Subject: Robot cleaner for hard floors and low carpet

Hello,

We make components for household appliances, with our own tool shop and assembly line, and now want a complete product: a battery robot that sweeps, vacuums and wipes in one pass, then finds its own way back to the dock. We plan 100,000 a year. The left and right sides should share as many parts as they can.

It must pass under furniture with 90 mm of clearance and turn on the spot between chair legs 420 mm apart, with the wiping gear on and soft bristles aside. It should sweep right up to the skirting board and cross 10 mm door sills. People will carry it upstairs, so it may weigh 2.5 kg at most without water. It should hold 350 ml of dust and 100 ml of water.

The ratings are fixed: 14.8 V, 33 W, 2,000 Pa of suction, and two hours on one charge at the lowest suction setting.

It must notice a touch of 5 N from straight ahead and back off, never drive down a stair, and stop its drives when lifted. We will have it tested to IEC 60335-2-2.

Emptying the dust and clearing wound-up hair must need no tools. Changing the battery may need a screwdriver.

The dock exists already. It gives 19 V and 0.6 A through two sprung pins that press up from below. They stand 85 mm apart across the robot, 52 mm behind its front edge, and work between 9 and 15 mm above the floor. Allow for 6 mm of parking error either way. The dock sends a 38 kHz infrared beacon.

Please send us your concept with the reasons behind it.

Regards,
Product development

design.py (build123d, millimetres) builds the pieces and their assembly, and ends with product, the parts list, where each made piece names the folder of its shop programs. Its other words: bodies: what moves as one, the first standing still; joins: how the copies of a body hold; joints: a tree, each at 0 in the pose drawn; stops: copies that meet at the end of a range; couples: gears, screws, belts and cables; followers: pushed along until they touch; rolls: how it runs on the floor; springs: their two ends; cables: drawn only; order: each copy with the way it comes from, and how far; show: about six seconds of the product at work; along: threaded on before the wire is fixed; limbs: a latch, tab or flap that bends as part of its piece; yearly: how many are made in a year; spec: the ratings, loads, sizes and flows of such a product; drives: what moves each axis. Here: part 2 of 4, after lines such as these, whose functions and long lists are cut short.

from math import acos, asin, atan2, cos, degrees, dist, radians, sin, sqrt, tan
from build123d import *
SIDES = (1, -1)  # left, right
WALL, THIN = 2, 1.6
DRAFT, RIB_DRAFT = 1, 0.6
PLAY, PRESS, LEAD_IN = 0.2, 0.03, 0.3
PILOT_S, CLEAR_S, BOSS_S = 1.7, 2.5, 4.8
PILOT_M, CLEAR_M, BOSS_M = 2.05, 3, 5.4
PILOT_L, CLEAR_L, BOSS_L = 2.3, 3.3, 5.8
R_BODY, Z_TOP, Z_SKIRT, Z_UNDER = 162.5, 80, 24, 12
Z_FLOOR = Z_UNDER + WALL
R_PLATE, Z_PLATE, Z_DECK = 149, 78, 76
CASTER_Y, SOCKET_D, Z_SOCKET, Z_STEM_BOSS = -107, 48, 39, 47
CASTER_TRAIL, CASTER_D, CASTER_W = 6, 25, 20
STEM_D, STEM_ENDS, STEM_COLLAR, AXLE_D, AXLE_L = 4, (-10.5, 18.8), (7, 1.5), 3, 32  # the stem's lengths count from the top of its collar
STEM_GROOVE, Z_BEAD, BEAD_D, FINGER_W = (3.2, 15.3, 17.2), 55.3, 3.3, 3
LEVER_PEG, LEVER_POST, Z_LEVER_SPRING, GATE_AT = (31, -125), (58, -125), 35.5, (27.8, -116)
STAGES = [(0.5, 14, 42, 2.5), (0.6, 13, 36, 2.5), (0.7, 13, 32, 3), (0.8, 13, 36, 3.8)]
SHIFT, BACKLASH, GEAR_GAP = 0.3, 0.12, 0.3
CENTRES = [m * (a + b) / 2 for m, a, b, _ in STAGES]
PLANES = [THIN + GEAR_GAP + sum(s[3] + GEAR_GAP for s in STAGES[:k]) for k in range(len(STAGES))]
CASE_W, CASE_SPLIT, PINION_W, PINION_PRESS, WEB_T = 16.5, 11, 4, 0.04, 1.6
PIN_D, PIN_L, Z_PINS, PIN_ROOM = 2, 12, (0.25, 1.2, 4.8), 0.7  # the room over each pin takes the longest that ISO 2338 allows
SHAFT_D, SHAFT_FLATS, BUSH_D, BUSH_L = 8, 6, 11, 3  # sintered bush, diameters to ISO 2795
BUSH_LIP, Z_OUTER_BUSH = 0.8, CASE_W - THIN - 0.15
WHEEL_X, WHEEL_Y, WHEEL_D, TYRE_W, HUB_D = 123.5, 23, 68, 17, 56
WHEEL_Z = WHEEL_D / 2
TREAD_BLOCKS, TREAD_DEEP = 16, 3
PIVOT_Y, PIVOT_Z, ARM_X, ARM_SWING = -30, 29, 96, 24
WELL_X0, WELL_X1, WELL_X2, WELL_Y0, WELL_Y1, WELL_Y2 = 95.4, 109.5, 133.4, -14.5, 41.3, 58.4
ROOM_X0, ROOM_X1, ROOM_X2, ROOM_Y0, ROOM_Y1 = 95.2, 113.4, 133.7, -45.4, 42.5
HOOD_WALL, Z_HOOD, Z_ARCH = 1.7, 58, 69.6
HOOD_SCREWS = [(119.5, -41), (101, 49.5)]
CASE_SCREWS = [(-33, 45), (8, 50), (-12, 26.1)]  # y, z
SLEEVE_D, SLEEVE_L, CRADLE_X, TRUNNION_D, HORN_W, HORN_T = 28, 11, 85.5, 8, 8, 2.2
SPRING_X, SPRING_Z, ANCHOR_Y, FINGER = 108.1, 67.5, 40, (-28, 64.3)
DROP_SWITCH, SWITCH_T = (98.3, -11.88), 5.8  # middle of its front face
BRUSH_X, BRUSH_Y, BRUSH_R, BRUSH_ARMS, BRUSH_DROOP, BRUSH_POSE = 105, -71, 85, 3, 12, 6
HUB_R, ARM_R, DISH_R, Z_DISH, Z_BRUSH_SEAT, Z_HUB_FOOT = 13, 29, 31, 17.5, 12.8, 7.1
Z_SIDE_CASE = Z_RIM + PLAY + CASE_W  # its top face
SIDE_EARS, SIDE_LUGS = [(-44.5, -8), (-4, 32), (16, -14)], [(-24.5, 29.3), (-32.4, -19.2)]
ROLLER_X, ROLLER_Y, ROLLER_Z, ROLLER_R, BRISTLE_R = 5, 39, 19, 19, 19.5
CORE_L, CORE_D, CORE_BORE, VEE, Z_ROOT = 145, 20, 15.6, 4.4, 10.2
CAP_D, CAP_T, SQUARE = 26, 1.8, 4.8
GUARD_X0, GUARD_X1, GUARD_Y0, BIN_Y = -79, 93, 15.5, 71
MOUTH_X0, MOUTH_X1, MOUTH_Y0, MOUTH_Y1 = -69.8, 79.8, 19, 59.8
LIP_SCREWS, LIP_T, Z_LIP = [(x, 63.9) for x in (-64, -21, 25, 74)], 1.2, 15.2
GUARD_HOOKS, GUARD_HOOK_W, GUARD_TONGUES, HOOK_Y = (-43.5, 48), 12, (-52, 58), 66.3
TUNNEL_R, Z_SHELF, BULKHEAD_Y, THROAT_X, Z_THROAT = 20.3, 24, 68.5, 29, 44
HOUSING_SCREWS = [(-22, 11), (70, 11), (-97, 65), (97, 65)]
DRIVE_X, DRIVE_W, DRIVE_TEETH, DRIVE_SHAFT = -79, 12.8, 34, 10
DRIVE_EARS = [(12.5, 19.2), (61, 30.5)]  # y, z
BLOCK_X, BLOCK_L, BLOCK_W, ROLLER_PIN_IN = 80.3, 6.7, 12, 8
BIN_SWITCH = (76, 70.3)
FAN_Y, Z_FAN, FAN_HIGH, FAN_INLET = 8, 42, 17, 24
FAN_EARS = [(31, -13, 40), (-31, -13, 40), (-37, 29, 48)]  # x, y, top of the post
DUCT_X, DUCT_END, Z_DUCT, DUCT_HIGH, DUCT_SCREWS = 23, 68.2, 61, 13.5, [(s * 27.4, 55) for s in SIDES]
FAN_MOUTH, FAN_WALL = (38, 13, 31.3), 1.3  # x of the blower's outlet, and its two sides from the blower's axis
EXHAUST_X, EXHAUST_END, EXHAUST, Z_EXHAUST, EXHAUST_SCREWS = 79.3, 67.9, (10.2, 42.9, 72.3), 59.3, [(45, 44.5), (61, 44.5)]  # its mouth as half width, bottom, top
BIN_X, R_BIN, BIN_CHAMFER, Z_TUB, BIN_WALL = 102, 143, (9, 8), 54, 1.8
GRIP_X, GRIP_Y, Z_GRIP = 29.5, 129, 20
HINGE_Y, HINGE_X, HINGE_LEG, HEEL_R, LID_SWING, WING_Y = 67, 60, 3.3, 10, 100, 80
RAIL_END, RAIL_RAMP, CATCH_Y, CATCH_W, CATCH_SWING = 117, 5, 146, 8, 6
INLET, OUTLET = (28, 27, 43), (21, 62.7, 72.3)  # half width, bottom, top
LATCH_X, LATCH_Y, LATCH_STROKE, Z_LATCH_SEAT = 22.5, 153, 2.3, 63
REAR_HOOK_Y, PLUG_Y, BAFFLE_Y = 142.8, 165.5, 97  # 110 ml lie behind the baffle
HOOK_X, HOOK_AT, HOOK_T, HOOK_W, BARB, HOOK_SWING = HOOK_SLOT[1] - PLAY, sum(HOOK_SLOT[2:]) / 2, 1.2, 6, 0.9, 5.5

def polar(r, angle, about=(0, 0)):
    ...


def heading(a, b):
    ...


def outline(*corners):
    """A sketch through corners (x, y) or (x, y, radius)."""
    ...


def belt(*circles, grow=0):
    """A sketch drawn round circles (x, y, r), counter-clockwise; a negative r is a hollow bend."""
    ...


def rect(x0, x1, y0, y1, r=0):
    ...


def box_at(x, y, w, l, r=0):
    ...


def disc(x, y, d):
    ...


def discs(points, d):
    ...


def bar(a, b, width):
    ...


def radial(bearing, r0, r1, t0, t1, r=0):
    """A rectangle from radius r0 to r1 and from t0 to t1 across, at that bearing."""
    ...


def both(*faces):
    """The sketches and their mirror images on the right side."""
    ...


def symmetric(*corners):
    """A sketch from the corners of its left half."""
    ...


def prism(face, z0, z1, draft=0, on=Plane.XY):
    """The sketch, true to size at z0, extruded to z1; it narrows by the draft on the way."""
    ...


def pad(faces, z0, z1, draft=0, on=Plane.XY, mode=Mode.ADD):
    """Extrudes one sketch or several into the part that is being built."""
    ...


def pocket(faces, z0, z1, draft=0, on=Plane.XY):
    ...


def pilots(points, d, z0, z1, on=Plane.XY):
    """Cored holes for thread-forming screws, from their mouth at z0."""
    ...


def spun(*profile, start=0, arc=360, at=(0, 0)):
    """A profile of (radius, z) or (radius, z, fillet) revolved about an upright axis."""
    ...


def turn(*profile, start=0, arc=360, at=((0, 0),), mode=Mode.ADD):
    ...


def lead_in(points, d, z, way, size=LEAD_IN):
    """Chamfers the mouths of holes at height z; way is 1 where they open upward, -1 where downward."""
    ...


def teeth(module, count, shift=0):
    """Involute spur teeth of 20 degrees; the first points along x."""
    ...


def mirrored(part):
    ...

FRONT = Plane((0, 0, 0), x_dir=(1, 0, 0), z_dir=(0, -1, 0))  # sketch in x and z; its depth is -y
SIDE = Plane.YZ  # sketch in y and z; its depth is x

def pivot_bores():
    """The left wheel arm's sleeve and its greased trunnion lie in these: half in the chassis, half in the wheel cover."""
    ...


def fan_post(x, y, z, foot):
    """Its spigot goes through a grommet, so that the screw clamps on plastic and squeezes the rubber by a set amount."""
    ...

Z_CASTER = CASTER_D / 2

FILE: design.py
def make_caster_fork():
    roof, top = CASTER_D + 0.8, Z_SOCKET - STEM_COLLAR[1]
    nest = lambda g: box_at(0, -CASTER_TRAIL, CASTER_W + 1.4 + 2 * g, CASTER_D + 1.8 + 2 * g, 6.4 + g)
    with BuildPart() as p:
        turn((0, 7), (13, 7, 4), (21.8, 15, 10), (22.4, Z_SOCKET - 2), (0, Z_SOCKET - 2))
        turn((0, 8.8), (12.3, 8.8, 3), (20.1, 15.9, 8), (20.7, Z_SOCKET - 2), (0, Z_SOCKET - 2), mode=Mode.SUBTRACT)
        walls = prism(nest(1.5), 7, roof + THIN, RIB_DRAFT).fuse(prism(box_at(0, -CASTER_TRAIL, 42, 5.6), 7, Z_CASTER + 2.8, DRAFT), prism(box_at(0, 0, 1.8, 44), 7, Z_SOCKET - 3, RIB_DRAFT))
        add(walls & spun((0, 7.5), (12.8, 7.5), (20.6, 15), (21.4, Z_SOCKET - 2), (0, Z_SOCKET - 2)))
        pad(disc(0, 0, 8), roof + THIN, top, RIB_DRAFT)
        pocket(nest(0), 6, roof, RIB_DRAFT)
        pocket(disc(0, 0, STEM_D - 0.1), top, roof + THIN + 0.4)
        lead_in([(0, 0)], STEM_D - 0.1, top, 1, 0.6)
        # the axle's seats, and a slot that lays it open at each side of the roller
        pocket(disc(-CASTER_TRAIL, Z_CASTER, AXLE_D - 0.05), -23, 23, on=SIDE)
        pocket(box_at(0, -CASTER_TRAIL, CASTER_W + 6, AXLE_D - 0.6), 6, Z_CASTER, DRAFT)
    return p.part


def make_caster_roller():
    """A barrel, cored from both ends."""
    r, w = CASTER_D / 2, CASTER_W / 2
    with BuildPart() as p:
        with BuildSketch(Plane.XZ):
            with BuildLine():
                crown = ThreePointArc((r - 2.8, 0.6 - w), (r, 0), (r - 2.8, w - 0.6))
                Polyline(crown @ 1, (r - 4, w - 0.6), (r - 4.2, 1), (3.5, 1), (3.3, w), (AXLE_D / 2 + 0.17, w), (AXLE_D / 2 + 0.06, 0), (AXLE_D / 2 + 0.17, -w), (3.3, -w), (3.5, -1), (r - 4.2, -1), (r - 4, 0.6 - w), crown @ 0)
            make_face()
        revolve(axis=Axis.Z)
    return p.part


def make_caster_stem():
    """Its collar stops the press into the fork, and carries the chassis."""
    r, (foot, tip), (collar, high), (groove, z0, z1) = STEM_D / 2, STEM_ENDS, STEM_COLLAR, STEM_GROOVE
    with BuildPart() as p:
        turn((0, foot), (r - 0.4, foot), (r, foot + 0.6), (r, -high, 0.2), (collar / 2, -high, 0.3), (collar / 2, 0, 0.3), (r, 0, 0.2), (r, tip - 1), (r - 0.6, tip), (0, tip))
        turn((groove / 2, z0), (r, z0), (r, z1), (groove / 2, z1), mode=Mode.SUBTRACT)
    return p.part


# ---------------------------------------------------------------- gears
# Each gear case is drawn with z along its shafts, from the face that carries the motor. Teeth and pins are greased in assembly.

BORE_D = PIN_D + 0.12
GEAR_ROOMS = [14.2] + [m * (b / 2 + 1 - SHIFT) + 0.5 + THIN for m, _, b, _ in STAGES]  # outer radius round the motor and each wheel
GEAR_ENDS = [PLANES[k + 1] + STAGES[k + 1][3] for k in range(3)]
HUB_ENDS, HUB_OD = [9.35, *GEAR_ENDS[1:]], 4.8  # the fastest gears have a long hub to run on
HUB_FEET = [PLANES[0] + STAGES[0][3] - WEB_T, *PLANES[1:3]]  # the first gear is hollow below its web, to lengthen its pin's seat
MOTOR_BOSS, MOTOR_PITCH = 6.4, 17  # face of the 320 and 370 motors
BIG_MOTOR_BOSS, BIG_MOTOR_PITCH, BIG_SHAFT = 10, 16, 2.3  # face of the 385 motor


def chain(start, lengths, angles):
    points = [start]
    for length, angle in zip(lengths, angles):
        points.append(polar(length, angle, points[-1]))
    return points


def elbow(a, b, ra, rb):
    """The point ra from a and rb from b that lies to the right of the line from a to b."""
    d = dist(a, b)
    return polar(ra, heading(a, b) - degrees(acos((ra ** 2 + d ** 2 - rb ** 2) / (2 * ra * d))), a)


# Shafts from the motor to the output
WHEEL_TRAIN = chain((PIVOT_Y, PIVOT_Z), CENTRES, (40, 15))
WHEEL_TRAIN += [elbow(WHEEL_TRAIN[2], (WHEEL_Y, WHEEL_Z), *CENTRES[2:]), (WHEEL_Y, WHEEL_Z)]
SIDE_TRAIN = chain((0, 0), CENTRES[::-1], (125, 195, 260, 329))[::-1]
DRIVE_MODULE = STAGES[1][0]
ROLLER_TRAIN = chain((-ROLLER_Y, ROLLER_Z), (DRIVE_MODULE * DRIVE_TEETH, DRIVE_MODULE * (DRIVE_TEETH + STAGES[1][1]) / 2, CENTRES[0]), (55, 5, -5))[::-1]
MESHES = [s[1:3] for s in STAGES]
ROLLER_MESHES = [MESHES[0], (STAGES[1][1], DRIVE_TEETH), (DRIVE_TEETH, DRIVE_TEETH)]


def motor_holes(train, pitch=MOTOR_PITCH):
    return [polar(pitch / 2, heading(*train[:2]) + s * 90, train[0]) for s in SIDES]


def pinion(bore):
    with BuildPart() as p:
        pad(teeth(*STAGES[0][:2], SHIFT), 0, PINION_W)
        pocket(disc(0, 0, bore - PINION_PRESS), 0, PINION_W)
        lead_in([(0, 0)], bore - PINION_PRESS, 0, -1)
    return p.part


def make_motor_pinion():
    return pinion(PIN_D)


def make_roller_pinion():
    return pinion(BIG_SHAFT)


def double_gear(k):
    """The wheel of one stage with the pinion of the next."""
    (module, _, count, face), (next_module, next_count, _, _) = STAGES[k], STAGES[k + 1]
    with BuildPart() as p:
        pad(teeth(module, count, -SHIFT), 0, face)
        pad(teeth(next_module, next_count, SHIFT), face, GEAR_ENDS[k] - PLANES[k])
        pad(disc(0, 0, HUB_OD), face, HUB_ENDS[k] - PLANES[k])
        hub, rim = (2.8, 3) if k else (0, 0), module * count / 2 - 3
        turn((hub[0], 0), (rim, 0), (rim - 0.2, face - WEB_T), (hub[1], face - WEB_T), mode=Mode.SUBTRACT)
        pocket(disc(0, 0, BORE_D), 0, CASE_W)
        lead_in([(0, 0)], BORE_D, HUB_FEET[k] - PLANES[k], -1)
    return p.part


def make_first_gear():
    return double_gear(0)


def make_second_gear():
    return double_gear(1)


def make_third_gear():
    return double_gear(2)


def flats(d, across):
    return (disc(0, 0, d) & box_at(0, 0, 2 * d, across)).face()


def output_gear(shoulder, end):
    """The last wheel with its hollow shaft, which ends in two flats and takes a screw."""
    module, _, count, face = STAGES[3]
    z = PLANES[3]
    with BuildPart() as p:
        pad(teeth(module, count, -SHIFT), z, z + face)
        turn((5.2, z), (11.2, z), (11, z + face - 2), (5.4, z + face - 2), mode=Mode.SUBTRACT)
        pad(disc(0, 0, SHAFT_D + 2), z + 1, BUSH_LIP + BUSH_L + 0.15, DRAFT)
        pad(disc(0, 0, SHAFT_D - 0.1), GEAR_GAP, Z_OUTER_BUSH + BUSH_L)
        pad(disc(0, 0, SHAFT_D - 0.1), Z_OUTER_BUSH + BUSH_L, shoulder, RIB_DRAFT)
        pad(flats(SHAFT_D - 0.3, SHAFT_FLATS), shoulder, end, RIB_DRAFT)
        chamfer(p.edges().group_by(Axis.Z)[0] + p.edges().group_by(Axis.Z)[-1], LEAD_IN)
        pocket(disc(0, 0, 4.8), GEAR_GAP, end - 9, RIB_DRAFT)
        pilots([(0, 0)], PILOT_M, end, end - 9)
    return p.part


def shaft_socket(mouth, floor):
    """A hub's socket for the two flats, with a funnel."""
    pocket(flats(SHAFT_D - 0.2, SHAFT_FLATS + 0.1), mouth, floor, RIB_DRAFT)
    pocket(flats(SHAFT_D + 0.6, SHAFT_FLATS + 0.9), mouth, mouth + (0.8 if floor > mouth else -0.8), 35)


HUB_FACE, HUB_WEB = Z_OUTER_BUSH + BUSH_L + BUSH_LIP + 0.5, WHEEL_X - ARM_X


def make_wheel_output_gear():
    return output_gear(HUB_FACE, HUB_WEB)


def make_brush_output_gear():
    return output_gear(Z_SIDE_CASE - Z_DISH + 0.3, Z_SIDE_CASE - Z_BRUSH_SEAT)


def motor_half(circles, train):
    """Features that the motor halves of the wheel and side brush gear cases share."""
    pad(belt(*circles), CASE_SPLIT, 0, RIB_DRAFT)
    pocket(belt(*circles, grow=-THIN), CASE_SPLIT, THIN, RIB_DRAFT)
    for k in range(3):
        pad(disc(*train[k + 1], 4.8), THIN, HUB_FEET[k] - 0.15, RIB_DRAFT)
    pad(disc(*train[4], BUSH_D + 3), THIN, BUSH_LIP + BUSH_L)
    pad(disc(*train[1], 3), 0, -0.45)
    pocket(disc(*train[3], 2.2), 0, Z_PINS[2] - THIN, DRAFT)
    pocket(disc(*train[4], BUSH_D - 0.05), BUSH_LIP, BUSH_LIP + BUSH_L)
    pocket(disc(*train[4], SHAFT_D + 1.2), 0, BUSH_LIP)
    pocket([disc(*train[0], MOTOR_BOSS + 0.1)] + discs(motor_holes(train), 2.8), 0, THIN)
    for k in range(3):
        pocket(disc(*train[k + 1], PIN_D - PRESS), Z_PINS[k], CASE_SPLIT)
        lead_in([train[k + 1]], PIN_D - PRESS, HUB_FEET[k] - 0.15, 1)
    lead_in(train[4:], BUSH_D - 0.05, BUSH_LIP + BUSH_L, 1)
    lead_in(train[:1], MOTOR_BOSS + 0.1, 0, -1)


def output_half(circles, train, tabs=()):
    """Features that their lids share."""
    pad(belt(*circles), CASE_SPLIT, CASE_W, RIB_DRAFT)
    for face, thickness in tabs:
        pad(face, CASE_SPLIT, CASE_SPLIT + thickness)
    pocket(belt(*circles, grow=-THIN), CASE_SPLIT, CASE_W - THIN, RIB_DRAFT)
    for k in range(3):
        pad(disc(*train[k + 1], 4.8), CASE_W - THIN, HUB_ENDS[k] + 0.15, RIB_DRAFT)
    pad(disc(*train[4], BUSH_D + 3.2), Z_OUTER_BUSH, Z_OUTER_BUSH + BUSH_L + BUSH_LIP, DRAFT)
    pad(disc(*train[3], 4.8), CASE_W, Z_PINS[2] + PIN_L + PIN_ROOM + 1, DRAFT)
    pocket(disc(*train[4], BUSH_D - 0.05), Z_OUTER_BUSH, Z_OUTER_BUSH + BUSH_L)
    pocket(disc(*train[4], SHAFT_D + 1.2), Z_OUTER_BUSH + BUSH_L, Z_OUTER_BUSH + BUSH_L + BUSH_LIP)
    lead_in(train[4:], BUSH_D - 0.05, Z_OUTER_BUSH, -1)
    for k in range(3):
        pocket(disc(*train[k + 1], BORE_D), HUB_ENDS[k], Z_PINS[k] + PIN_L + PIN_ROOM)
        lead_in([train[k + 1]], BORE_D, HUB_ENDS[k] + 0.15, -1, 0.5)


# ---------------------------------------------------------------- wheel modules

ARM_CIRCLES = [(*WHEEL_TRAIN[0], GEAR_ROOMS[0]), (-10.1, 19.5, -3), (*WHEEL_TRAIN[3], GEAR_ROOMS[3]), (*WHEEL_TRAIN[4], GEAR_ROOMS[4]),
               (*CASE_SCREWS[1], 4.2), (*WHEEL_TRAIN[2], GEAR_ROOMS[2]), (*CASE_SCREWS[0], 4.2)]
SLOT_END = PIVOT_Y + HORN_W / 2 / cos(radians(ARM_SWING)) + (Z_HOOD - PIVOT_Z) * tan(radians(ARM_SWING))
Z_ANCHOR, SWITCH_PEGS = SPRING_Z + 2, [(s * 3.25, 5) for s in SIDES]
STAKE_D, STAKE_HEAD = 1.9, (3.2, 0.8)


def stakes(points, z, headed):
    """Pegs through a microswitch that lies at height z, as moulded or with their ends melted to heads."""
    (d, high), top = STAKE_HEAD, z + SWITCH_T
    pad(discs(points, STAKE_D), z, top + (0 if headed else high * (d / STAKE_D) ** 2))
    if headed:
        pad(discs(points, d), top, top + high)


def make_left_wheel_case():
    with BuildPart() as p:
        motor_half(ARM_CIRCLES, WHEEL_TRAIN)
        pad(discs(CASE_SCREWS, 5.6), THIN, CASE_SPLIT, RIB_DRAFT)
        pilots(CASE_SCREWS, PILOT_S, CASE_SPLIT, THIN)
        # the sleeve round the motor is the inner pivot; two pips take the thrust
        turn((12.3, 0), (SLEEVE_D / 2, 0), (SLEEVE_D / 2 - 0.16, -SLEEVE_L), (12.5, -SLEEVE_L), at=WHEEL_TRAIN[:1])
        pad(discs([(-12, 44), (-11, 32)], 3), 0, -0.45)
    return p.part


def make_left_wheel_lid():
    """Carries the outer pivot, and the horn for the spring, the stops and the drop switch."""
    y0, y1, top = PIVOT_Y - HORN_W / 2, PIVOT_Y + HORN_W / 2, SPRING_Z + 4
    horn = outline((y0 - 4.6, 42), (y1, 42), (y1, top, 1.5), (y0, top, 1.5), (y0, 55.6), (y0 - 4, 49, 2))
    with BuildPart() as p:
        output_half(ARM_CIRCLES, WHEEL_TRAIN, [(horn, HORN_T)])
        pad(discs(CASE_SCREWS, 7.2), CASE_W - THIN, CASE_SPLIT, RIB_DRAFT)
        pocket(discs(CASE_SCREWS, 4.6), CASE_W, CASE_SPLIT + THIN, RIB_DRAFT)
        pocket(discs(CASE_SCREWS, CLEAR_S) + [disc(PIVOT_Y + 1, SPRING_Z + 0.4, 2.2)], CASE_SPLIT, CASE_W)
        pad(disc(*FINGER, 3.3), CASE_SPLIT, DROP_SWITCH[0] - ARM_X - 1, RIB_DRAFT)
        pad(disc(*WHEEL_TRAIN[0], 12), CASE_W, CASE_W + 0.65)
        pad(disc(*WHEEL_TRAIN[0], TRUNNION_D), CASE_W, CASE_W + 2.8)
        pocket(disc(*WHEEL_TRAIN[0], TRUNNION_D - 3), CASE_W - THIN, CASE_W + 1.2)
    return p.part


def make_right_wheel_case():
    return mirrored(make_left_wheel_case())


def make_right_wheel_lid():
    return mirrored(make_left_wheel_lid())


def arch(grow, inboard=0):
    """The room over the left tyre, or with grow the cover round it."""
    y0, y1, top = WELL_Y0 - 0.5 - grow, WELL_Y2 + 0.5 + grow, Z_ARCH + grow
    profile = outline((y0, PIVOT_Z), (y1, PIVOT_Z), (y1 - 1, top, 33 + grow), (y0 + 1, top, 33 + grow))
    return prism(profile, ROOM_X1 - 5, ROOM_X2 + 5, on=SIDE) & prism(rect(ROOM_X1 - grow - inboard, ROOM_X2 + grow, y0 - 5, y1 + 5), PIVOT_Z, top + 1, RIB_DRAFT)


def make_left_wheel_cover(headed=True):
    arm = lambda g: rect(ROOM_X0 - g, ROOM_X1 + g, ROOM_Y0 - g, ROOM_Y1 + g)
    (x, y), rear = HOOD_SCREWS
    with BuildPart() as p:
        pad(arm(HOOD_WALL), PIVOT_Z, Z_HOOD, RIB_DRAFT)
        add(arch(HOOD_WALL))
        pad([rect(ROOM_X1, x + 3.6, y - 4.8, y + 4.8, 1), rect(rear[0] - 3.6, ROOM_X1 - 1, ROOM_Y1, rear[1] + 3.6, 1), rect(WELL_X1 - 2, ROOM_X1 - 1, ROOM_Y1, WELL_Y2 + 2, 0.5)], PIVOT_Z, PIVOT_Z + WALL)
        # two gussets carry the wheel's load and the spring's pull into the front ear
        slope = prism(outline((ROOM_X1, PIVOT_Z), (x + 3, PIVOT_Z), (x + 3, PIVOT_Z + WALL), (ROOM_X1, PIVOT_Z + 14)), -y - 5, -y + 5, on=FRONT)
        add([prism(rect(ROOM_X1, x + 3, y + s * 3.1, y + s * 4.5), PIVOT_Z, Z_HOOD, RIB_DRAFT) & slope for s in SIDES])
        pocket(arm(0), PIVOT_Z, Z_HOOD - HOOD_WALL, RIB_DRAFT)
        add(arch(0), mode=Mode.SUBTRACT)
        add(arch(0, 2) & prism(rect(ROOM_X1 - 3, ROOM_X1 + 3, ROOM_Y0, ROOM_Y1), PIVOT_Z, Z_HOOD - HOOD_WALL, RIB_DRAFT), mode=Mode.SUBTRACT)
        add(pivot_bores(), mode=Mode.SUBTRACT)
        # the slot's two ends stop the horn
        pocket(rect(ROOM_X0 + 1, SPRING_X + 3.3, PIVOT_Y - HORN_W / 2, SLOT_END), Z_HOOD - 3, Z_HOOD)
        pad(disc(SPRING_X - 0.6, ANCHOR_Y, BOSS_M), Z_HOOD, Z_ANCHOR, RIB_DRAFT)
        pad([rect(SPRING_X - 1.2, SPRING_X, 24, ANCHOR_Y), rect(SPRING_X, ROOM_X1 - 1, ANCHOR_Y - 0.6, ANCHOR_Y + 0.6)], Z_HOOD, Z_HOOD + 3.5, RIB_DRAFT)
        pilots([(SPRING_X - 0.6, ANCHOR_Y)], PILOT_M, Z_ANCHOR, Z_HOOD)
        stakes([(DROP_SWITCH[0] + u, DROP_SWITCH[1] + v) for u, v in SWITCH_PEGS], Z_HOOD, headed)
        pocket(discs(HOOD_SCREWS, CLEAR_M), PIVOT_Z, PIVOT_Z + WALL)
    return p.part


def make_right_wheel_cover(headed=True):
    return mirrored(make_left_wheel_cover(headed))


def hub_skin():
    """The hub as the tyre sees it: a drum with a row of lugs round its middle."""
    r, w = HUB_D / 2, TYRE_W / 2
    with BuildPart() as p:
        turn((0, -w), (r - 0.15, -w), (r, 0), (r - 0.15, w), (0, w))
        with BuildSketch(Plane.XY.offset(-1.4)):
            with PolarLocations(r, 8):
                Rectangle(2.6, 6)
        extrude(amount=2.8)
    return p.part

def make_wheel_hub():
    r, w, face = HUB_D / 2 - 1.9, TYRE_W / 2, HUB_FACE - HUB_WEB
    with BuildPart() as p:
        add(hub_skin())
        pocket(disc(0, 0, 2 * r), -w, 0, DRAFT)
        pocket(disc(0, 0, 2 * r), w, WALL, DRAFT)
        pad([box_at(0, 0, 2 * r + 1, 1.3).rotate(Axis.Z, a) for a in (0, 60, 120)], 0, -4.5, DRAFT)
        pad(disc(0, 0, SHAFT_D + 3.6), 0, face, RIB_DRAFT)
        shaft_socket(face, 0)
        pocket(disc(0, 0, CLEAR_M), 0, WALL)
    return p.part


def make_tyre():
    """Two rows of blocks, staggered by half a pitch."""
    r, w = WHEEL_D / 2, TYRE_W / 2
    gap = outline((r - TREAD_DEEP, -1.8), (r + 1, -2.6), (r + 1, 2.6), (r - TREAD_DEEP, 1.8))
    with BuildPart() as p:
        turn((HUB_D / 2 - 1, -w), (r - 0.1, -w, 1), (r, 0), (r - 0.1, w, 1), (HUB_D / 2 - 1, w))
        for k, s in enumerate(SIDES):
            pocket([gap.rotate(Axis.Z, 360 * (n + k / 2) / TREAD_BLOCKS) for n in range(TREAD_BLOCKS)], s * w, 0, RIB_DRAFT)
        add(hub_skin(), mode=Mode.SUBTRACT)
    return p.part


def coil(outer, wire, length):
    with BuildPart() as p:
        with BuildSketch():
            Circle(outer / 2)
            Circle(outer / 2 - wire, mode=Mode.SUBTRACT)
        extrude(amount=length)
    return p.part


# Springs: outer diameter, wire, fitted length
WHEEL_SPRING = (6, 0.55, ANCHOR_Y - 3.5 - PIVOT_Y - HORN_W / 2)
LEVER_SPRING = (4, 0.4, LEVER_POST[0] - LEVER_PEG[0] - 2.9)
LATCH_SPRING = (7.2, 0.55, Z_TOP - 2.7 - Z_LATCH_SEAT)


def make_wheel_spring():
    return coil(*WHEEL_SPRING)


def make_lever_spring():
    return coil(*LEVER_SPRING)


def make_latch_spring():
    return coil(*LATCH_SPRING)


# ---------------------------------------------------------------- side brushes

SIDE_CIRCLES = [(*SIDE_TRAIN[k], GEAR_ROOMS[k]) for k in (4, 3, 2, 1, 0)]


def side_ears(points=SIDE_EARS, width=7):
    return [bar(ear, polar(4, heading(ear, (-12, 3)), ear), width) for ear in points]


def make_left_brush_case():
    with BuildPart() as p:
        pad(side_ears(), CASE_SPLIT, CASE_SPLIT - THIN)
        pad(side_ears(SIDE_LUGS, BOSS_S + 0.2), CASE_SPLIT, CASE_SPLIT - 6.8, DRAFT)  # two screws close the gearbox before it is fitted
        motor_half(SIDE_CIRCLES, SIDE_TRAIN)
        pilots(SIDE_LUGS, PILOT_S, CASE_SPLIT, CASE_SPLIT - 5.8)
        pocket(discs(SIDE_EARS, CLEAR_L), CASE_SPLIT, CASE_SPLIT - THIN)
    return p.part


def make_left_brush_lid():
    with BuildPart() as p:
        output_half(SIDE_CIRCLES, SIDE_TRAIN, [(ear, THIN) for ear in side_ears() + side_ears(SIDE_LUGS, BOSS_S + 0.6)])
        pocket(discs(SIDE_EARS, CLEAR_L) + discs(SIDE_LUGS, CLEAR_S), CASE_SPLIT, CASE_SPLIT + THIN)
    return p.part


def make_right_brush_case():
    return mirrored(make_left_brush_case())


def make_right_brush_lid():
    return mirrored(make_left_brush_lid())


TUFT_T, TUFT_ROOT, TUFT_TIP, STRANDS = 0.8, 21, 18, 6
Z_ARMS = 14.3  # where the arms' middle planes meet the axis
ARM_PLANES = [Plane(Pos(0, 0, Z_ARMS) * Rot(0, 0, 360 * k / BRUSH_ARMS) * Rot(0, BRUSH_DROOP, 0)) for k in range(BRUSH_ARMS)]


def tuft_root():
    return rect(TUFT_ROOT, ARM_R + 2, -1.9, 1.9)


def tuft_plan():
    fork, neck, strands = 52, 5.2, []
    for k in range(STRANDS):
        f = k / (STRANDS - 1) - 0.5
        y0, y1, w = f * neck * (1 - 1 / STRANDS), f * (TUFT_TIP - 2.6), neck / STRANDS / 2
        x1 = sqrt(BRUSH_R ** 2 - y1 ** 2)
        strands += [(fork, y0 - w), (x1, y1 - 1.3), (x1, y1 + 1.3)]
    return outline((TUFT_ROOT, -1.9), (ARM_R + 2, -1.9), *strands, (fork, neck / 2), (ARM_R + 2, 1.9), (TUFT_ROOT, 1.9))


def make_bristle_tuft():
    t, droop, end = TUFT_T / 2, radians(BRUSH_DROOP), BRUSH_R + 1
    knee = (Z_ARMS - t * cos(droop)) / sin(droop)
    rise = (end - knee) * tan(droop)
    with BuildPart() as p:
        pad(tuft_plan(), -t, rise + t)
        pad(outline((0, -t), (knee, -t, 100), (end, rise - t), (end, rise + t), (knee, t, 100), (0, t)), -TUFT_TIP, TUFT_TIP, on=FRONT, mode=Mode.INTERSECT)
    return p.part


def make_side_brush_hub():
    top = Z_DISH - 0.3
    arm = outline((6, -6), (14, -4.6, 6), (19, -2.7, 6), (23, -2.7), (23.5, -3.3), (ARM_R, -3.3), (ARM_R, 3.3), (23.5, 3.3), (23, 2.7), (19, 2.7, 6), (14, 4.6, 6), (6, 6))
    with BuildPart() as p:
        turn((0, 9.4), (5.4, 9.4, 1), (HUB_R - 0.7, 10.8, 1), (HUB_R, Z_ARMS - HUB_R * tan(radians(BRUSH_DROOP))), (HUB_R - 0.1, top), (0, top))
        for plane in ARM_PLANES:
            pad(arm, -1.5, 1.5, on=plane)
        turn((5.7, top), (5.9, 11.6), (HUB_R - 1.7, 12.8), (HUB_R - 1.5, top), mode=Mode.SUBTRACT)
        shaft_socket(top, Z_BRUSH_SEAT)
        pocket(disc(0, 0, 3 * ARM_R), 0, Z_HUB_FOOT)
        pocket(disc(0, 0, 8.6), 9, 9.9)
        pocket(disc(0, 0, 5.6), 9, Z_BRUSH_SEAT - 1.5)
        pocket(disc(0, 0, CLEAR_M), 9, Z_BRUSH_SEAT)
        for plane in ARM_PLANES:
            pocket(tuft_root(), -TUFT_T / 2, TUFT_T / 2, on=plane)
    return p.part


def ring(outer, inner, thickness):
    with BuildPart() as p:
        with BuildSketch():
            Circle(outer / 2)
            Circle(inner / 2, mode=Mode.SUBTRACT)
        extrude(amount=thickness)
    return p.part


FELT_WASHER, FAN_GASKET = (14.2, SHAFT_D, 2), (FAN_INLET + 9, FAN_INLET + 1, 3)


def make_felt_washer():
    return ring(*FELT_WASHER)


def make_fan_gasket():
    return ring(*FAN_GASKET)


# ---------------------------------------------------------------- roller

ROW_PLANES = [Plane(Rot(90 * k, 0, 0)) for k in range(4)]
ROW_L, SLIT_W = CORE_L - 3, 4


def vee(width, length=ROW_L):
    x, w = length / 2, width / 2
    y = VEE * (2 * length / ROW_L - 1)
    return outline((-x, y - w), (0, -VEE - w), (x, y - w), (x, y + w), (0, w - VEE), (-x, y + w))


def core_bore(grow=0):
    return flats(CORE_BORE + grow, CORE_BORE - 1.2 + grow).rotate(Axis.Z, 45)


def make_roller_core():
    """A tube with four grooved rails, each a shallow V."""
    with BuildPart() as p:
        pad(disc(0, 0, CORE_D), -CORE_L / 2, CORE_L / 2, on=SIDE)
        for plane in ROW_PLANES:
            pad(vee(4.7, CORE_L - 0.6), -6, -Z_ROOT - 3, DRAFT, plane)
            pocket(vee(1.7, ROW_L + 0.2), -Z_ROOT - 3, -Z_ROOT, on=plane)
        for s in SIDES:
            pocket(core_bore(), s * CORE_L / 2, 0, 0.55, SIDE)
    return p.part


def make_roller_blade():
    with BuildPart() as p:
        pad(vee(1.6), -Z_ROOT, -ROLLER_R - 1)
        pad(disc(0, 0, 2 * ROLLER_R), -CORE_L, CORE_L, on=SIDE, mode=Mode.INTERSECT)
        pocket([bar((x, -Z_ROOT - 3.4 - SLIT_W / 2), (x, -25), SLIT_W) for x in (-ROW_L / 4, 0, ROW_L / 4)], -10, 10, on=FRONT)
    return p.part


def make_bristle_strip():
    tufts = 44
    with BuildPart() as p:
        pad(vee(1.6), -Z_ROOT, -Z_ROOT - 3.1)
        pad(vee(3), -Z_ROOT - 3.1, -BRISTLE_R - 1)
        pad(disc(0, 0, 2 * BRISTLE_R), -CORE_L, CORE_L, on=SIDE, mode=Mode.INTERSECT)
        pocket([box_at(ROW_L * ((k + 1) / (tufts + 1) - 0.5), -Z_ROOT - 8.6, 0.7, 10) for k in range(tufts)], -10, 10, on=FRONT)
    return p.part


def roller_cap():
    """A hair guard with a plug for the core; z = 0 is the core's end."""
    pad(disc(0, 0, CAP_D), 0, CAP_T)
    pad(core_bore(-0.1), 0, -6, 0.55)
    pocket(disc(0, 0, CORE_BORE - 4.4), -6, 0, DRAFT)


def make_roller_drive_cap():
    with BuildPart() as p:
        roller_cap()
        pad(box_at(0, 0, SQUARE, SQUARE, 0.6), CAP_T, CAP_T + 4, DRAFT)
        pocket(disc(0, 0, 2.2), 0, CAP_T + 2.5)
    return p.part


def make_roller_idle_cap():
    with BuildPart() as p:
        roller_cap()
        # the pin stops on the floor of its hole, and the bearing on the collar
        collar = BLOCK_X - ROLLER_X - CORE_L / 2
        pad(disc(0, 0, 6.4), 0, collar - ROLLER_PIN_IN - 1.2, DRAFT)
        turn((0, CAP_T), (4, CAP_T), (2.15, collar), (0, collar))
        pocket(disc(0, 0, AXLE_D - PRESS), collar - ROLLER_PIN_IN, collar)
        lead_in([(0, 0)], AXLE_D - PRESS, collar, 1, 0.15)
    return p.part


def make_bearing_block():
    """Seat of a 683 bearing."""
    with BuildPart() as p:
        pad(box_at(0, 0, BLOCK_W, 2 * (Z_SHELF - ROLLER_Z), 1), 0, BLOCK_L, RIB_DRAFT)
        pocket(disc(0, 0, 6.95), 0, 3)
        lead_in([(0, 0)], 6.95, 0, -1)
        pocket(disc(0, 0, 5.6), 3, BLOCK_L - 1.4)
    return p.part


EARS = [(-y, z) for y, z in DRIVE_EARS]
LUG, Z_DRIVE_PIN = polar(16.6, 35, ROLLER_TRAIN[0]), 0.6
HUB_STARTS = [HUB_FEET[0], 3.15]  # of the first gear and the idler
DRIVE_R = DRIVE_MODULE * (DRIVE_TEETH / 2 + 1 + SHIFT) + 0.4 + THIN
DRIVE_CIRCLES = [(*ROLLER_TRAIN[3], DRIVE_R), (-19.5, 17.5, -6), (*ROLLER_TRAIN[0], 12.8), (*ROLLER_TRAIN[1], GEAR_ROOMS[1]), (*ROLLER_TRAIN[2], DRIVE_R)]


def drive_ears(*points):
    return [bar(at, polar(10, heading(at, min(ROLLER_TRAIN, key=lambda shaft: dist(at, shaft))), at), 6.6) for at in points]


def make_roller_motor_plate():
    with BuildPart() as p:
        pad([belt(*DRIVE_CIRCLES)] + drive_ears(*EARS, LUG), 0, THIN)
        pad(disc(*ROLLER_TRAIN[3], DRIVE_SHAFT + 6), THIN, BUSH_LIP + BUSH_L)
        for pin, z in zip(ROLLER_TRAIN[1:3], HUB_STARTS):
            pad(disc(*pin, 4.8), THIN, z - 0.15)
            pocket(disc(*pin, PIN_D - PRESS), Z_DRIVE_PIN, z)
            lead_in([pin], PIN_D - PRESS, z - 0.15, 1, 0.2)
        pad(disc(*LUG, BOSS_S), 0, -3.8, DRAFT)
        pocket(disc(*ROLLER_TRAIN[3], DRIVE_SHAFT + 2.95), BUSH_LIP, BUSH_LIP + BUSH_L)
        pocket([disc(*ROLLER_TRAIN[3], DRIVE_SHAFT + 1.2), disc(*ROLLER_TRAIN[0], BIG_MOTOR_BOSS + 0.1), disc(*LUG, PILOT_S)], -3.8, BUSH_L)
        lead_in(ROLLER_TRAIN[3:], DRIVE_SHAFT + 2.95, BUSH_LIP + BUSH_L, 1)
        lead_in(ROLLER_TRAIN[:1], BIG_MOTOR_BOSS + 0.1, 0, -1)
        pocket(discs(motor_holes(ROLLER_TRAIN, BIG_MOTOR_PITCH), 2.8) + discs(EARS, CLEAR_L), 0, THIN)
    return p.part


def make_roller_gear_cover():
    """Its round foot shows through the underside."""
    floor = Z_DRIVE_PIN + PIN_L + PIN_ROOM
    with BuildPart() as p:
        pad(belt(*DRIVE_CIRCLES), THIN, DRIVE_W, RIB_DRAFT)
        fillet(p.edges().group_by(Axis.Z)[-1], 1.5)
        pad(drive_ears(*EARS, LUG), THIN, 2 * THIN)
        pocket(belt(*DRIVE_CIRCLES, grow=-THIN), THIN, DRIVE_W - THIN, RIB_DRAFT)
        pad(discs(ROLLER_TRAIN[1:3], 4.8), DRIVE_W - THIN, HUB_ENDS[0] + 0.15, RIB_DRAFT)
        pad(discs(ROLLER_TRAIN[1:3], 4.8), DRIVE_W, floor + 0.95, DRAFT)
        pocket([disc(*ROLLER_TRAIN[3], 6.25), disc(*LUG, CLEAR_S)] + discs(EARS, CLEAR_L), 0, DRIVE_W)
        pocket(discs(ROLLER_TRAIN[1:3], BORE_D), HUB_ENDS[0], floor)
        lead_in(ROLLER_TRAIN[1:3], BORE_D, HUB_ENDS[0] + 0.15, -1, 0.5)
        lead_in(ROLLER_TRAIN[3:], 6.25, DRIVE_W - THIN, -1)
    return p.part


def make_idler_gear():
    with BuildPart() as p:
        start, end = HUB_STARTS[1] - PLANES[1], HUB_ENDS[0] - PLANES[1]
        pad(teeth(DRIVE_MODULE, DRIVE_TEETH, -SHIFT), 0, STAGES[1][3])
        pad(disc(0, 0, HUB_OD), start, end)
        pocket(disc(0, 0, BORE_D), start, end)
        lead_in([(0, 0)], BORE_D, start, -1)
    return p.part


def make_roller_drive_gear():
    """Its shaft ends in the square socket that turns the roller. The journal leaves room for the nylon to swell."""
    mouth, shoulder = DRIVE_X - MOUTH_X0 - 0.1, BUSH_LIP + BUSH_L + 0.15
    with BuildPart() as p:
        pad(teeth(DRIVE_MODULE, DRIVE_TEETH, SHIFT), PLANES[1], GEAR_ENDS[0])
        pad(disc(0, 0, DRIVE_SHAFT + 2), PLANES[1], shoulder, DRAFT)
        pad(disc(0, 0, DRIVE_SHAFT - 0.25), shoulder, mouth, RIB_DRAFT)
        pad(disc(0, 0, 8), GEAR_ENDS[0], DRIVE_W - THIN - 0.15, DRAFT)
        pad(disc(0, 0, 6), GEAR_ENDS[0], DRIVE_W - PLAY)
        pocket(box_at(0, 0, SQUARE + 0.3, SQUARE + 0.3, 0.5), mouth, mouth + 5, DRAFT)
        pocket(disc(0, 0, 3.8), DRIVE_W, mouth + 6.6, RIB_DRAFT)
    return p.part


HOUSING_WALL = 1.8


def tunnel(grow, z0):
    """Across the roller: a round roof, cut off level at z0."""
    r = TUNNEL_R + grow
    return (disc(ROLLER_Y, ROLLER_Z, 2 * r) & rect(0, 100, z0, 60)).face()


def throat(grow=0):
    """The passage from the roller to the bin, which widens toward its mouth."""
    profile = outline((ROLLER_Y, Z_SHELF + 3 - grow), (BULKHEAD_Y, Z_SHELF + 2.4 - grow), (BULKHEAD_Y, Z_THROAT + grow), (ROLLER_Y, ROLLER_Z + TUNNEL_R - 0.3 + grow))
    return prism(profile, -50, 50, on=SIDE) & prism(symmetric((THROAT_X - 0.6 + grow, ROLLER_Y - 1), (THROAT_X + grow, BULKHEAD_Y + 1)), Z_SHELF, 60, RIB_DRAFT if grow else 0)


def end_holes():
    """Pilots of the gear case, a hollow over the front one, and the drive shaft's way."""
    holes = [(face, 7) for face in (*discs(DRIVE_EARS, PILOT_L + 0.05), rect(11.7, 16.6, 22, 24.2, 0.6))] + [(disc(ROLLER_Y, ROLLER_Z, DRIVE_SHAFT + 0.9), 3)]
    return [prism(face, DRIVE_X, DRIVE_X + deep, RIB_DRAFT, SIDE) for face, deep in holes]


def make_roller_housing(headed=True):
    w, shelf = HOUSING_WALL, Z_SHELF + WALL
    x0, x1, end = DRIVE_X, GUARD_X1 - PLAY, BLOCK_X + 3.5
    ends = lambda g: prism(rect(x0 + w - g, end + g, 0, 100), Z_FLOOR, 50, RIB_DRAFT)
    with BuildPart() as p:
        # shelf with its ears, and the walls that hang from it
        pad([rect(x0, x1, 16, BULKHEAD_Y)] + [bar((x, y), (x, y + 4) if y < 20 else (x * 0.7, y), 7) for x, y in HOUSING_SCREWS], Z_SHELF, shelf)
        pad(rect(x0, x1, 16.3, BULKHEAD_Y - 0.1), Z_SHELF, Z_FLOOR, RIB_DRAFT)
        pocket(rect(x0 + w, x1 - 1.6, ROLLER_Y - TUNNEL_R, BULKHEAD_Y - w + 0.1), Z_FLOOR, Z_SHELF, RIB_DRAFT)
        pad(rect(x0 + 1, end, ROLLER_Y + TUNNEL_R - 0.1, ROLLER_Y + TUNNEL_R + w), Z_SHELF, Z_LIP + LIP_T + 2.2, DRAFT)
        pad([rect(end + 0.2, x1 - 1, ROLLER_Y + s * (BLOCK_W / 2 + 0.1), ROLLER_Y + s * (BLOCK_W / 2 + 1.7)) for s in SIDES], Z_SHELF, Z_FLOOR + 0.3, RIB_DRAFT)
        # tunnel and throat
        add(prism(tunnel(w, Z_SHELF + 1), x0, end + 4, on=SIDE) & prism(rect(x0 - 2, end + w, 0, 100), Z_SHELF, 50, RIB_DRAFT))
        add(throat(w))
        fan_post(*FAN_EARS[2], 35)
        pad(discs(DUCT_SCREWS, BOSS_M + 0.2), Z_THROAT - 3, Z_DUCT, RIB_DRAFT)
        pad(discs(EXHAUST_SCREWS, BOSS_M + 0.3), ROLLER_Z + TUNNEL_R - 2.5, Z_EXHAUST - WALL, RIB_DRAFT)
        # bosses for the gear case, the rear one on the shelf and the front one under it
        (y0, z0), (y1, z1) = DRIVE_EARS
        pad(rect(x0, x0 + 8.6, y0 - 3, 17), Z_SHELF, shelf)
        pad(outline((y0 - 2.8, Z_SHELF), (y0 - 2.6, z0 - 2.6, 2.5), (17, z0 - 2.6), (17, Z_SHELF)), x0, x0 + 8.4, on=SIDE)
        pad(outline((y1 - 4, shelf), (y1 + 2.8, shelf), (y1 + 2.6, z1 + 2.6, 2.5), (y1 - 6, z1 + 2.6)), x0, x0 + 8.4, on=SIDE)
        add(prism(tunnel(0, ROLLER_Z + 3), x0, end + 4, on=SIDE) & ends(0), mode=Mode.SUBTRACT)
        add(throat(), mode=Mode.SUBTRACT)
        add(end_holes(), mode=Mode.SUBTRACT)
        pilots(DUCT_SCREWS, PILOT_M, Z_DUCT, Z_DUCT - 15)
        pilots(EXHAUST_SCREWS, PILOT_M, Z_EXHAUST - WALL, Z_THROAT - 2)
        pocket(discs(HOUSING_SCREWS, CLEAR_M) + [rect(x - 7.5, x + 7.5, HOOK_Y - 2.8, HOOK_Y + 0.2) for x in GUARD_HOOKS], Z_SHELF, shelf)
        pocket([rect(x - 6.4, x + 6.4, 15, 20) for x in GUARD_TONGUES], Z_FLOOR, Z_FLOOR + 3)
        stakes([(BIN_SWITCH[0] - u, BIN_SWITCH[1] - v) for u, v in SWITCH_PEGS], shelf, headed)
    return p.part


def make_roller_guard():
    catch = Z_SHELF + WALL
    skid = lambda g: outline((GUARD_Y0 + 1.5 + g, Z_UNDER + 2 * g), (25 + g / 2, 7.5 + g, 2), (56 - g / 2, 7.5 + g, 1), (58.6 - g, Z_UNDER + 2 * g))
    arm = outline((HOOK_Y - 1.6, Z_LIP), (HOOK_Y, Z_LIP), (HOOK_Y + 0.15, catch), (HOOK_Y + 0.8, catch + 0.7), (HOOK_Y + 0.78, catch + 1.1), (HOOK_Y - 0.3, catch + 3), (HOOK_Y - 1.1, catch + 3))
    skids = [(GUARD_X0 + 0.6, MOUTH_X0), (MOUTH_X1, MOUTH_X1 + 9.4)]
    with BuildPart() as p:
        pad(rect(GUARD_X0 + PLAY, GUARD_X1 - PLAY, GUARD_Y0 + PLAY, BIN_Y - 0.7, 0.8), Z_UNDER, Z_FLOOR)
        pad(rect(MOUTH_X0, MOUTH_X1, MOUTH_Y1, HOOK_Y + 0.1), Z_FLOOR, Z_LIP)
        for x0, x1 in skids:
            add(prism(skid(0), x0 - 1, x1 + 1, on=SIDE) & prism(rect(x0, x1, 0, 70), Z_UNDER, 5, 2))
            add(prism(skid(1.6), x0, x1, on=SIDE) & prism(rect(x0 + 1.6, x1 - 1.8, 0, 70), Z_FLOOR, 5, 2), mode=Mode.SUBTRACT)
        pocket(rect(MOUTH_X0, MOUTH_X1, MOUTH_Y0, MOUTH_Y1), Z_UNDER, Z_FLOOR)
        pocket(rect(GUARD_X0, MOUTH_X0, ROLLER_Y - 3, ROLLER_Y + 3), Z_FLOOR, Z_FLOOR - 0.6)
        # the stop that locks the bearing block, two tongues in front and two catches behind
        pad(rect(BLOCK_X + BLOCK_L + 0.4, BLOCK_X + BLOCK_L + 2.2, ROLLER_Y - 5, ROLLER_Y + 5), Z_FLOOR, ROLLER_Z + 2, DRAFT)
        for x in GUARD_TONGUES:
            pad(outline((GUARD_Y0 - 1.6, Z_FLOOR), (18.2, Z_FLOOR), (18, Z_FLOOR + 1.6), (GUARD_Y0 - 1.6, Z_FLOOR + 1.4)), x - 6, x + 6, on=SIDE)
        # each catch has a loop to pull it by, between two finger notches; a small notch marks the front edge
        pocket([rect(x + s * 7.6, x + s * 13.5, HOOK_Y, BIN_Y) for x in GUARD_HOOKS for s in SIDES], Z_UNDER, Z_LIP)
        pocket([box_at(x, HOOK_Y + 1.1, GUARD_HOOK_W + 0.4, 2.2) for x in GUARD_HOOKS] + [box_at(ROLLER_X, GUARD_Y0, 11, 2.4)], Z_UNDER, Z_LIP)
        for x in GUARD_HOOKS:
            add(prism(arm, x - 8, x + 8, on=SIDE) & prism(box_at(x, HOOK_Y, GUARD_HOOK_W, 8), Z_LIP, catch + 4, RIB_DRAFT))
        pocket(discs(LIP_SCREWS, 4.5), Z_UNDER, Z_UNDER + 1.9)
        pocket(discs(LIP_SCREWS, CLEAR_S), Z_UNDER, Z_LIP)
    return p.part


LIP_X0, LIP_X1 = MOUTH_X0 + 1.8, MOUTH_X1 - 1.8
LIP_PATH = [(MOUTH_Y1 - 0.7, Z_LIP + LIP_T), (MOUTH_Y1 - 0.9, 11), (54.3, 0.2)]
Z_CLAMP, LIP_SPIGOT = Z_LIP + 0.85 * LIP_T, 4


def lip_flange():
    return rect(LIP_X0, LIP_X1, MOUTH_Y1 - 0.3, HOOK_Y - 2)


def make_guard_lip():
    """Rubber scraper behind the roller."""
    with BuildPart() as p:
        pad(outline(*((y - LIP_T / 2, z) for y, z in LIP_PATH), *((y + LIP_T / 2, z) for y, z in LIP_PATH[::-1])), LIP_X0, LIP_X1, on=SIDE)
        pad(lip_flange(), Z_LIP, Z_LIP + LIP_T)
        pocket(discs(LIP_SCREWS, LIP_SPIGOT + PLAY), Z_LIP, Z_LIP + LIP_T)
    return p.part


def make_lip_clamp():
    """Its spigots seat on the guard when the lip is squeezed by 15 %."""
    z = Z_CLAMP
    with BuildPart() as p:
        pad([lip_flange()] + discs(LIP_SCREWS, BOSS_S + 0.1), z, z + 1.8)
        pad(discs(LIP_SCREWS, LIP_SPIGOT), z, Z_LIP)
        pad(discs(LIP_SCREWS, BOSS_S - 0.2), z + 1.8, z + 4.8, DRAFT)
        pilots(LIP_SCREWS, PILOT_S, z + 4.8, Z_LIP)
    return p.part


# ---------------------------------------------------------------- air duct and gaskets

def duct_plan(inset=0):
    return belt((0, FAN_Y, 18 - inset), (DUCT_X - 2, BULKHEAD_Y + 8, 2.6 - inset), (2 - DUCT_X, BULKHEAD_Y + 8, 2.6 - inset))


def duct_room():
    section = rect(-40, 40, Z_DUCT + 1.5, Z_DUCT + DUCT_HIGH - 1.5)
    return prism(section, -BULKHEAD_Y - 1, 20, 0.55, FRONT) & prism(duct_plan(1.6), Z_DUCT, Z_DUCT + DUCT_HIGH)


def make_fan_duct():
    """Leads from the bin's filter to the eye of the fan."""
    x, z0, z1 = OUTLET[0] + GASKET_RIM + 0.6, OUTLET[1] - GASKET_RIM, OUTLET[2] + GASKET_RIM
    with BuildPart() as p:
        pad(duct_plan(), Z_DUCT, Z_DUCT + DUCT_HIGH, RIB_DRAFT)
        pad([bar((u, v), (u * 0.7, v), 7) for u, v in DUCT_SCREWS], Z_DUCT, Z_DUCT + WALL)
        pocket(rect(-50, 50, DUCT_END, 100), Z_DUCT, Z_TOP)
        # a flange for the bin's gasket
        pad(rect(-x, x, DUCT_END - THIN, DUCT_END), z0, z1)
        add(duct_room(), mode=Mode.SUBTRACT)
        pocket([disc(0, FAN_Y, FAN_INLET + 1)] + discs(DUCT_SCREWS, CLEAR_M), Z_DUCT, Z_DUCT + 3)
    return p.part


GASKET_T, GASKET_RIM = 3.2, 3


def port(opening, grow=0):
    x, z0, z1 = opening
    return rect(-x - grow, x + grow, z0 - grow, z1 + grow, 1 + grow)


def gasket(opening):
    with BuildPart() as p:
        pad(port(opening, GASKET_RIM), 0, GASKET_T)
        pocket(port(opening), 0, GASKET_T)
    return p.part


def make_inlet_gasket():
    return gasket(INLET)


def make_outlet_gasket():
    return gasket(OUTLET)


def make_exhaust_gasket():
    return gasket(EXHAUST)


BLOWER_GASKET_T, EXHAUST_START = 2, FAN_MOUTH[0] + 1.5


def fan_mouth(grow=0):
    """The passage in the blower's outlet, in y and z."""
    _, y0, y1 = FAN_MOUTH
    return rect(FAN_Y + y0 + FAN_WALL - grow, FAN_Y + y1 - FAN_WALL + grow, Z_FAN + FAN_WALL - 0.7 * grow, Z_FAN + FAN_HIGH - FAN_WALL + grow, 0.8 + grow)


def make_blower_gasket():
    with BuildPart() as p:
        pad(fan_mouth(GASKET_RIM - 0.2), 0, BLOWER_GASKET_T)
        pocket(fan_mouth(), 0, BLOWER_GASKET_T)
    return p.part


def exhaust_roof(grow=0):
    """Seen from the side, the elbow's rear leg rises from the blower's height to that of the bin's lid."""
    low, high = Z_FAN + FAN_HIGH - FAN_WALL + 0.2 + grow, EXHAUST[2] + grow
    return prism(outline((10, 30), (80, 30), (80, high + 0.3), (58 - grow / 4, high - 0.1), (32 - grow / 4, low + 0.2), (10, low - 0.1)), 0, 100, on=SIDE)


def exhaust_rooms():
    """The passages in the elbow's two legs."""
    w, front = EXHAUST[0], FAN_Y + FAN_MOUTH[1] + 0.8
    bend = prism(outline((0, front), (EXHAUST_X + w + 0.1, front, 12), (EXHAUST_X + w + 0.1, 80), (0, 80)), 30, Z_TOP)
    rear = prism(port(EXHAUST).translate((EXHAUST_X, 0)), -EXHAUST_END, -10, 0.55, FRONT) & bend & exhaust_roof()
    return prism(fan_mouth(), EXHAUST_START, EXHAUST_X - w + 2, 0.55, SIDE), rear


def make_exhaust_duct():
    """An elbow from the blower's outlet to the tunnel in the bin's lid, which leads to the vents."""
    (w, z0, z1), (_, y0, y1) = EXHAUST, FAN_MOUTH
    x0, x1, front, rear = EXHAUST_X - w - 1.7, EXHAUST_X + w + 1.7, FAN_Y + y0 - 0.9, FAN_Y + y1 + 0.7
    corner, flange = [(x1, front, 13.6), (x1, EXHAUST_END - 0.5), (x0, EXHAUST_END - 0.5)], box_at(EXHAUST_X, EXHAUST_END - 0.4, 2 * (w + GASKET_RIM + 0.4), 3)
    with BuildPart() as p:
        pad(outline((EXHAUST_START - 1, front), *corner, (x0, rear, 1.5), (EXHAUST_START - 1, rear)), Z_EXHAUST, z0 - 1.5, RIB_DRAFT)
        add(prism(outline((x0, front), *corner), Z_EXHAUST, Z_TOP, RIB_DRAFT) & exhaust_roof(1.7))
        pad([bar((x, y), (x, rear), 7) for x, y in EXHAUST_SCREWS], Z_EXHAUST, Z_EXHAUST - WALL)
        # a flange for the gasket
        for z in (z0 - GASKET_RIM, z1 + GASKET_RIM):
            pad(flange, Z_EXHAUST, z, RIB_DRAFT)
        pad(rect(EXHAUST_START, R_PLATE, 0, EXHAUST_END), Z_UNDER, Z_TOP, mode=Mode.INTERSECT)
        add(list(exhaust_rooms()), mode=Mode.SUBTRACT)
        pocket(discs(EXHAUST_SCREWS, CLEAR_M), Z_EXHAUST, Z_EXHAUST - WALL)
    return p.part


# ---------------------------------------------------------------- dust bin

def tub_grow(z):
    """How much wider than at its foot the tub is at height z."""
    return (z - Z_UNDER) * tan(radians(RIB_DRAFT))


def bin_plan(grow=0):
    x, y, (cx, cy), k = BIN_X + grow, BIN_Y - grow, BIN_CHAMFER, 0.55 * grow
    return (symmetric((x - cx - k, y), (x, y + cy + k), (x, 200)) & disc(0, 0, 2 * (R_BIN + grow))).face()


HINGES, HINGE_PIN_L, WING_END = [s * HINGE_X for s in SIDES], 10, RAIL_END - RAIL_RAMP + 2
Z_TRAY = Z_TUB - 1.7
HINGE_LEGS = [x + s * HINGE_LEG for x in HINGES for s in SIDES]
TRAY_RIBS = [box_at(x, BIN_Y + 4.5, 1.1, 7) for x in HINGE_LEGS] + [radial(180 + b, R_BIN - 4.6, R_BIN - 1, -0.5, 0.5) for b in (-40, -20, 20, 40)]


def make_bin_tub():
    top = tub_grow(Z_TUB)
    with BuildPart() as p:
        pad(bin_plan(top), Z_TUB, Z_UNDER, RIB_DRAFT)
        # wings that lie on the chassis rails, and a lip for the lid's catch
        wing = outline((BIN_X - 1, WING_Y), (BIN_X + 5, WING_Y, 1), (BIN_X + 5, WING_END, 3), (84, WING_END))
        pad(both(wing) + [rect(-CATCH_W, CATCH_W, R_BIN - 1, CATCH_Y - PLAY, 0.5)], Z_TUB - BIN_WALL, Z_TUB)
        # hinge forks
        for x in HINGE_LEGS:
            pad([disc(HINGE_Y, Z_TUB, 5.4), outline((HINGE_Y, Z_TUB - 2.5), (BIN_Y + 1, Z_TUB - 5), (BIN_Y + 1, Z_TUB), (HINGE_Y, Z_TUB))], x - 1.3, x + 1.3, on=SIDE)
        pocket(disc(HINGE_Y, Z_TUB, PIN_D - PRESS), -BIN_X, BIN_X, on=SIDE)
        pocket(bin_plan(top - BIN_WALL), Z_TUB, Z_UNDER + BIN_WALL, RIB_DRAFT)
        pad(TRAY_RIBS, Z_TRAY, Z_UNDER + 1, -RIB_DRAFT)
        pad(box_at(0, BIN_Y + 3.5, 1.3, 5), Z_UNDER + 1, Z_UNDER + 6, DRAFT)
        # finger recess under the rear edge, with a rib and a half-round boss in its middle
        add(prism(rect(-GRIP_X - BIN_WALL, GRIP_X + BIN_WALL, GRIP_Y - BIN_WALL, 150, 3), Z_UNDER + 1, Z_GRIP + BIN_WALL, 2) & prism(disc(0, 0, 2 * R_BIN - 1), Z_UNDER, Z_TUB))
        pocket(rect(-GRIP_X, GRIP_X, GRIP_Y, 150, 2), Z_UNDER, Z_GRIP, 2)
        pad(rect(-0.7, 0.7, GRIP_Y - 1, REAR_HOOK_Y - 4), Z_GRIP, Z_UNDER + 1, DRAFT)
        turn((3.6, Z_GRIP), (5, Z_GRIP), (4.9, Z_GRIP - 2.8), (3.7, Z_GRIP - 2.8), start=180, arc=180, at=[(0, REAR_HOOK_Y - 0.3)])
        pocket(port(INLET), -BIN_Y + 1, -BIN_Y - 3, on=FRONT)
    return p.part


def barb(at, z):
    """Section of a catch whose ramps lead it in and out with a hand's force."""
    return outline((at - 0.9, z), (at + PLAY, z), (at + BARB, z + 0.6), (at + BARB, z + 0.9), (at - 0.3, z + 2.6), (at - 0.9, z + 2.6))


def exhaust_tunnel():
    return prism(port((EXHAUST[0], Z_EXHAUST, EXHAUST[2])).translate((EXHAUST_X, 0)), -BIN_Y + 1.5, -R_BIN, 0.55, FRONT) & prism(disc(0, 0, 2 * R_BIN + 6), Z_TUB, Z_TOP)


def catch_window():
    """Steel comes down through the latch's well to form the top of the catch's barb."""
    return rect(-CATCH_W / 2 - 0.2, CATCH_W / 2 + 0.2, CATCH_Y - 1.8, CATCH_Y)
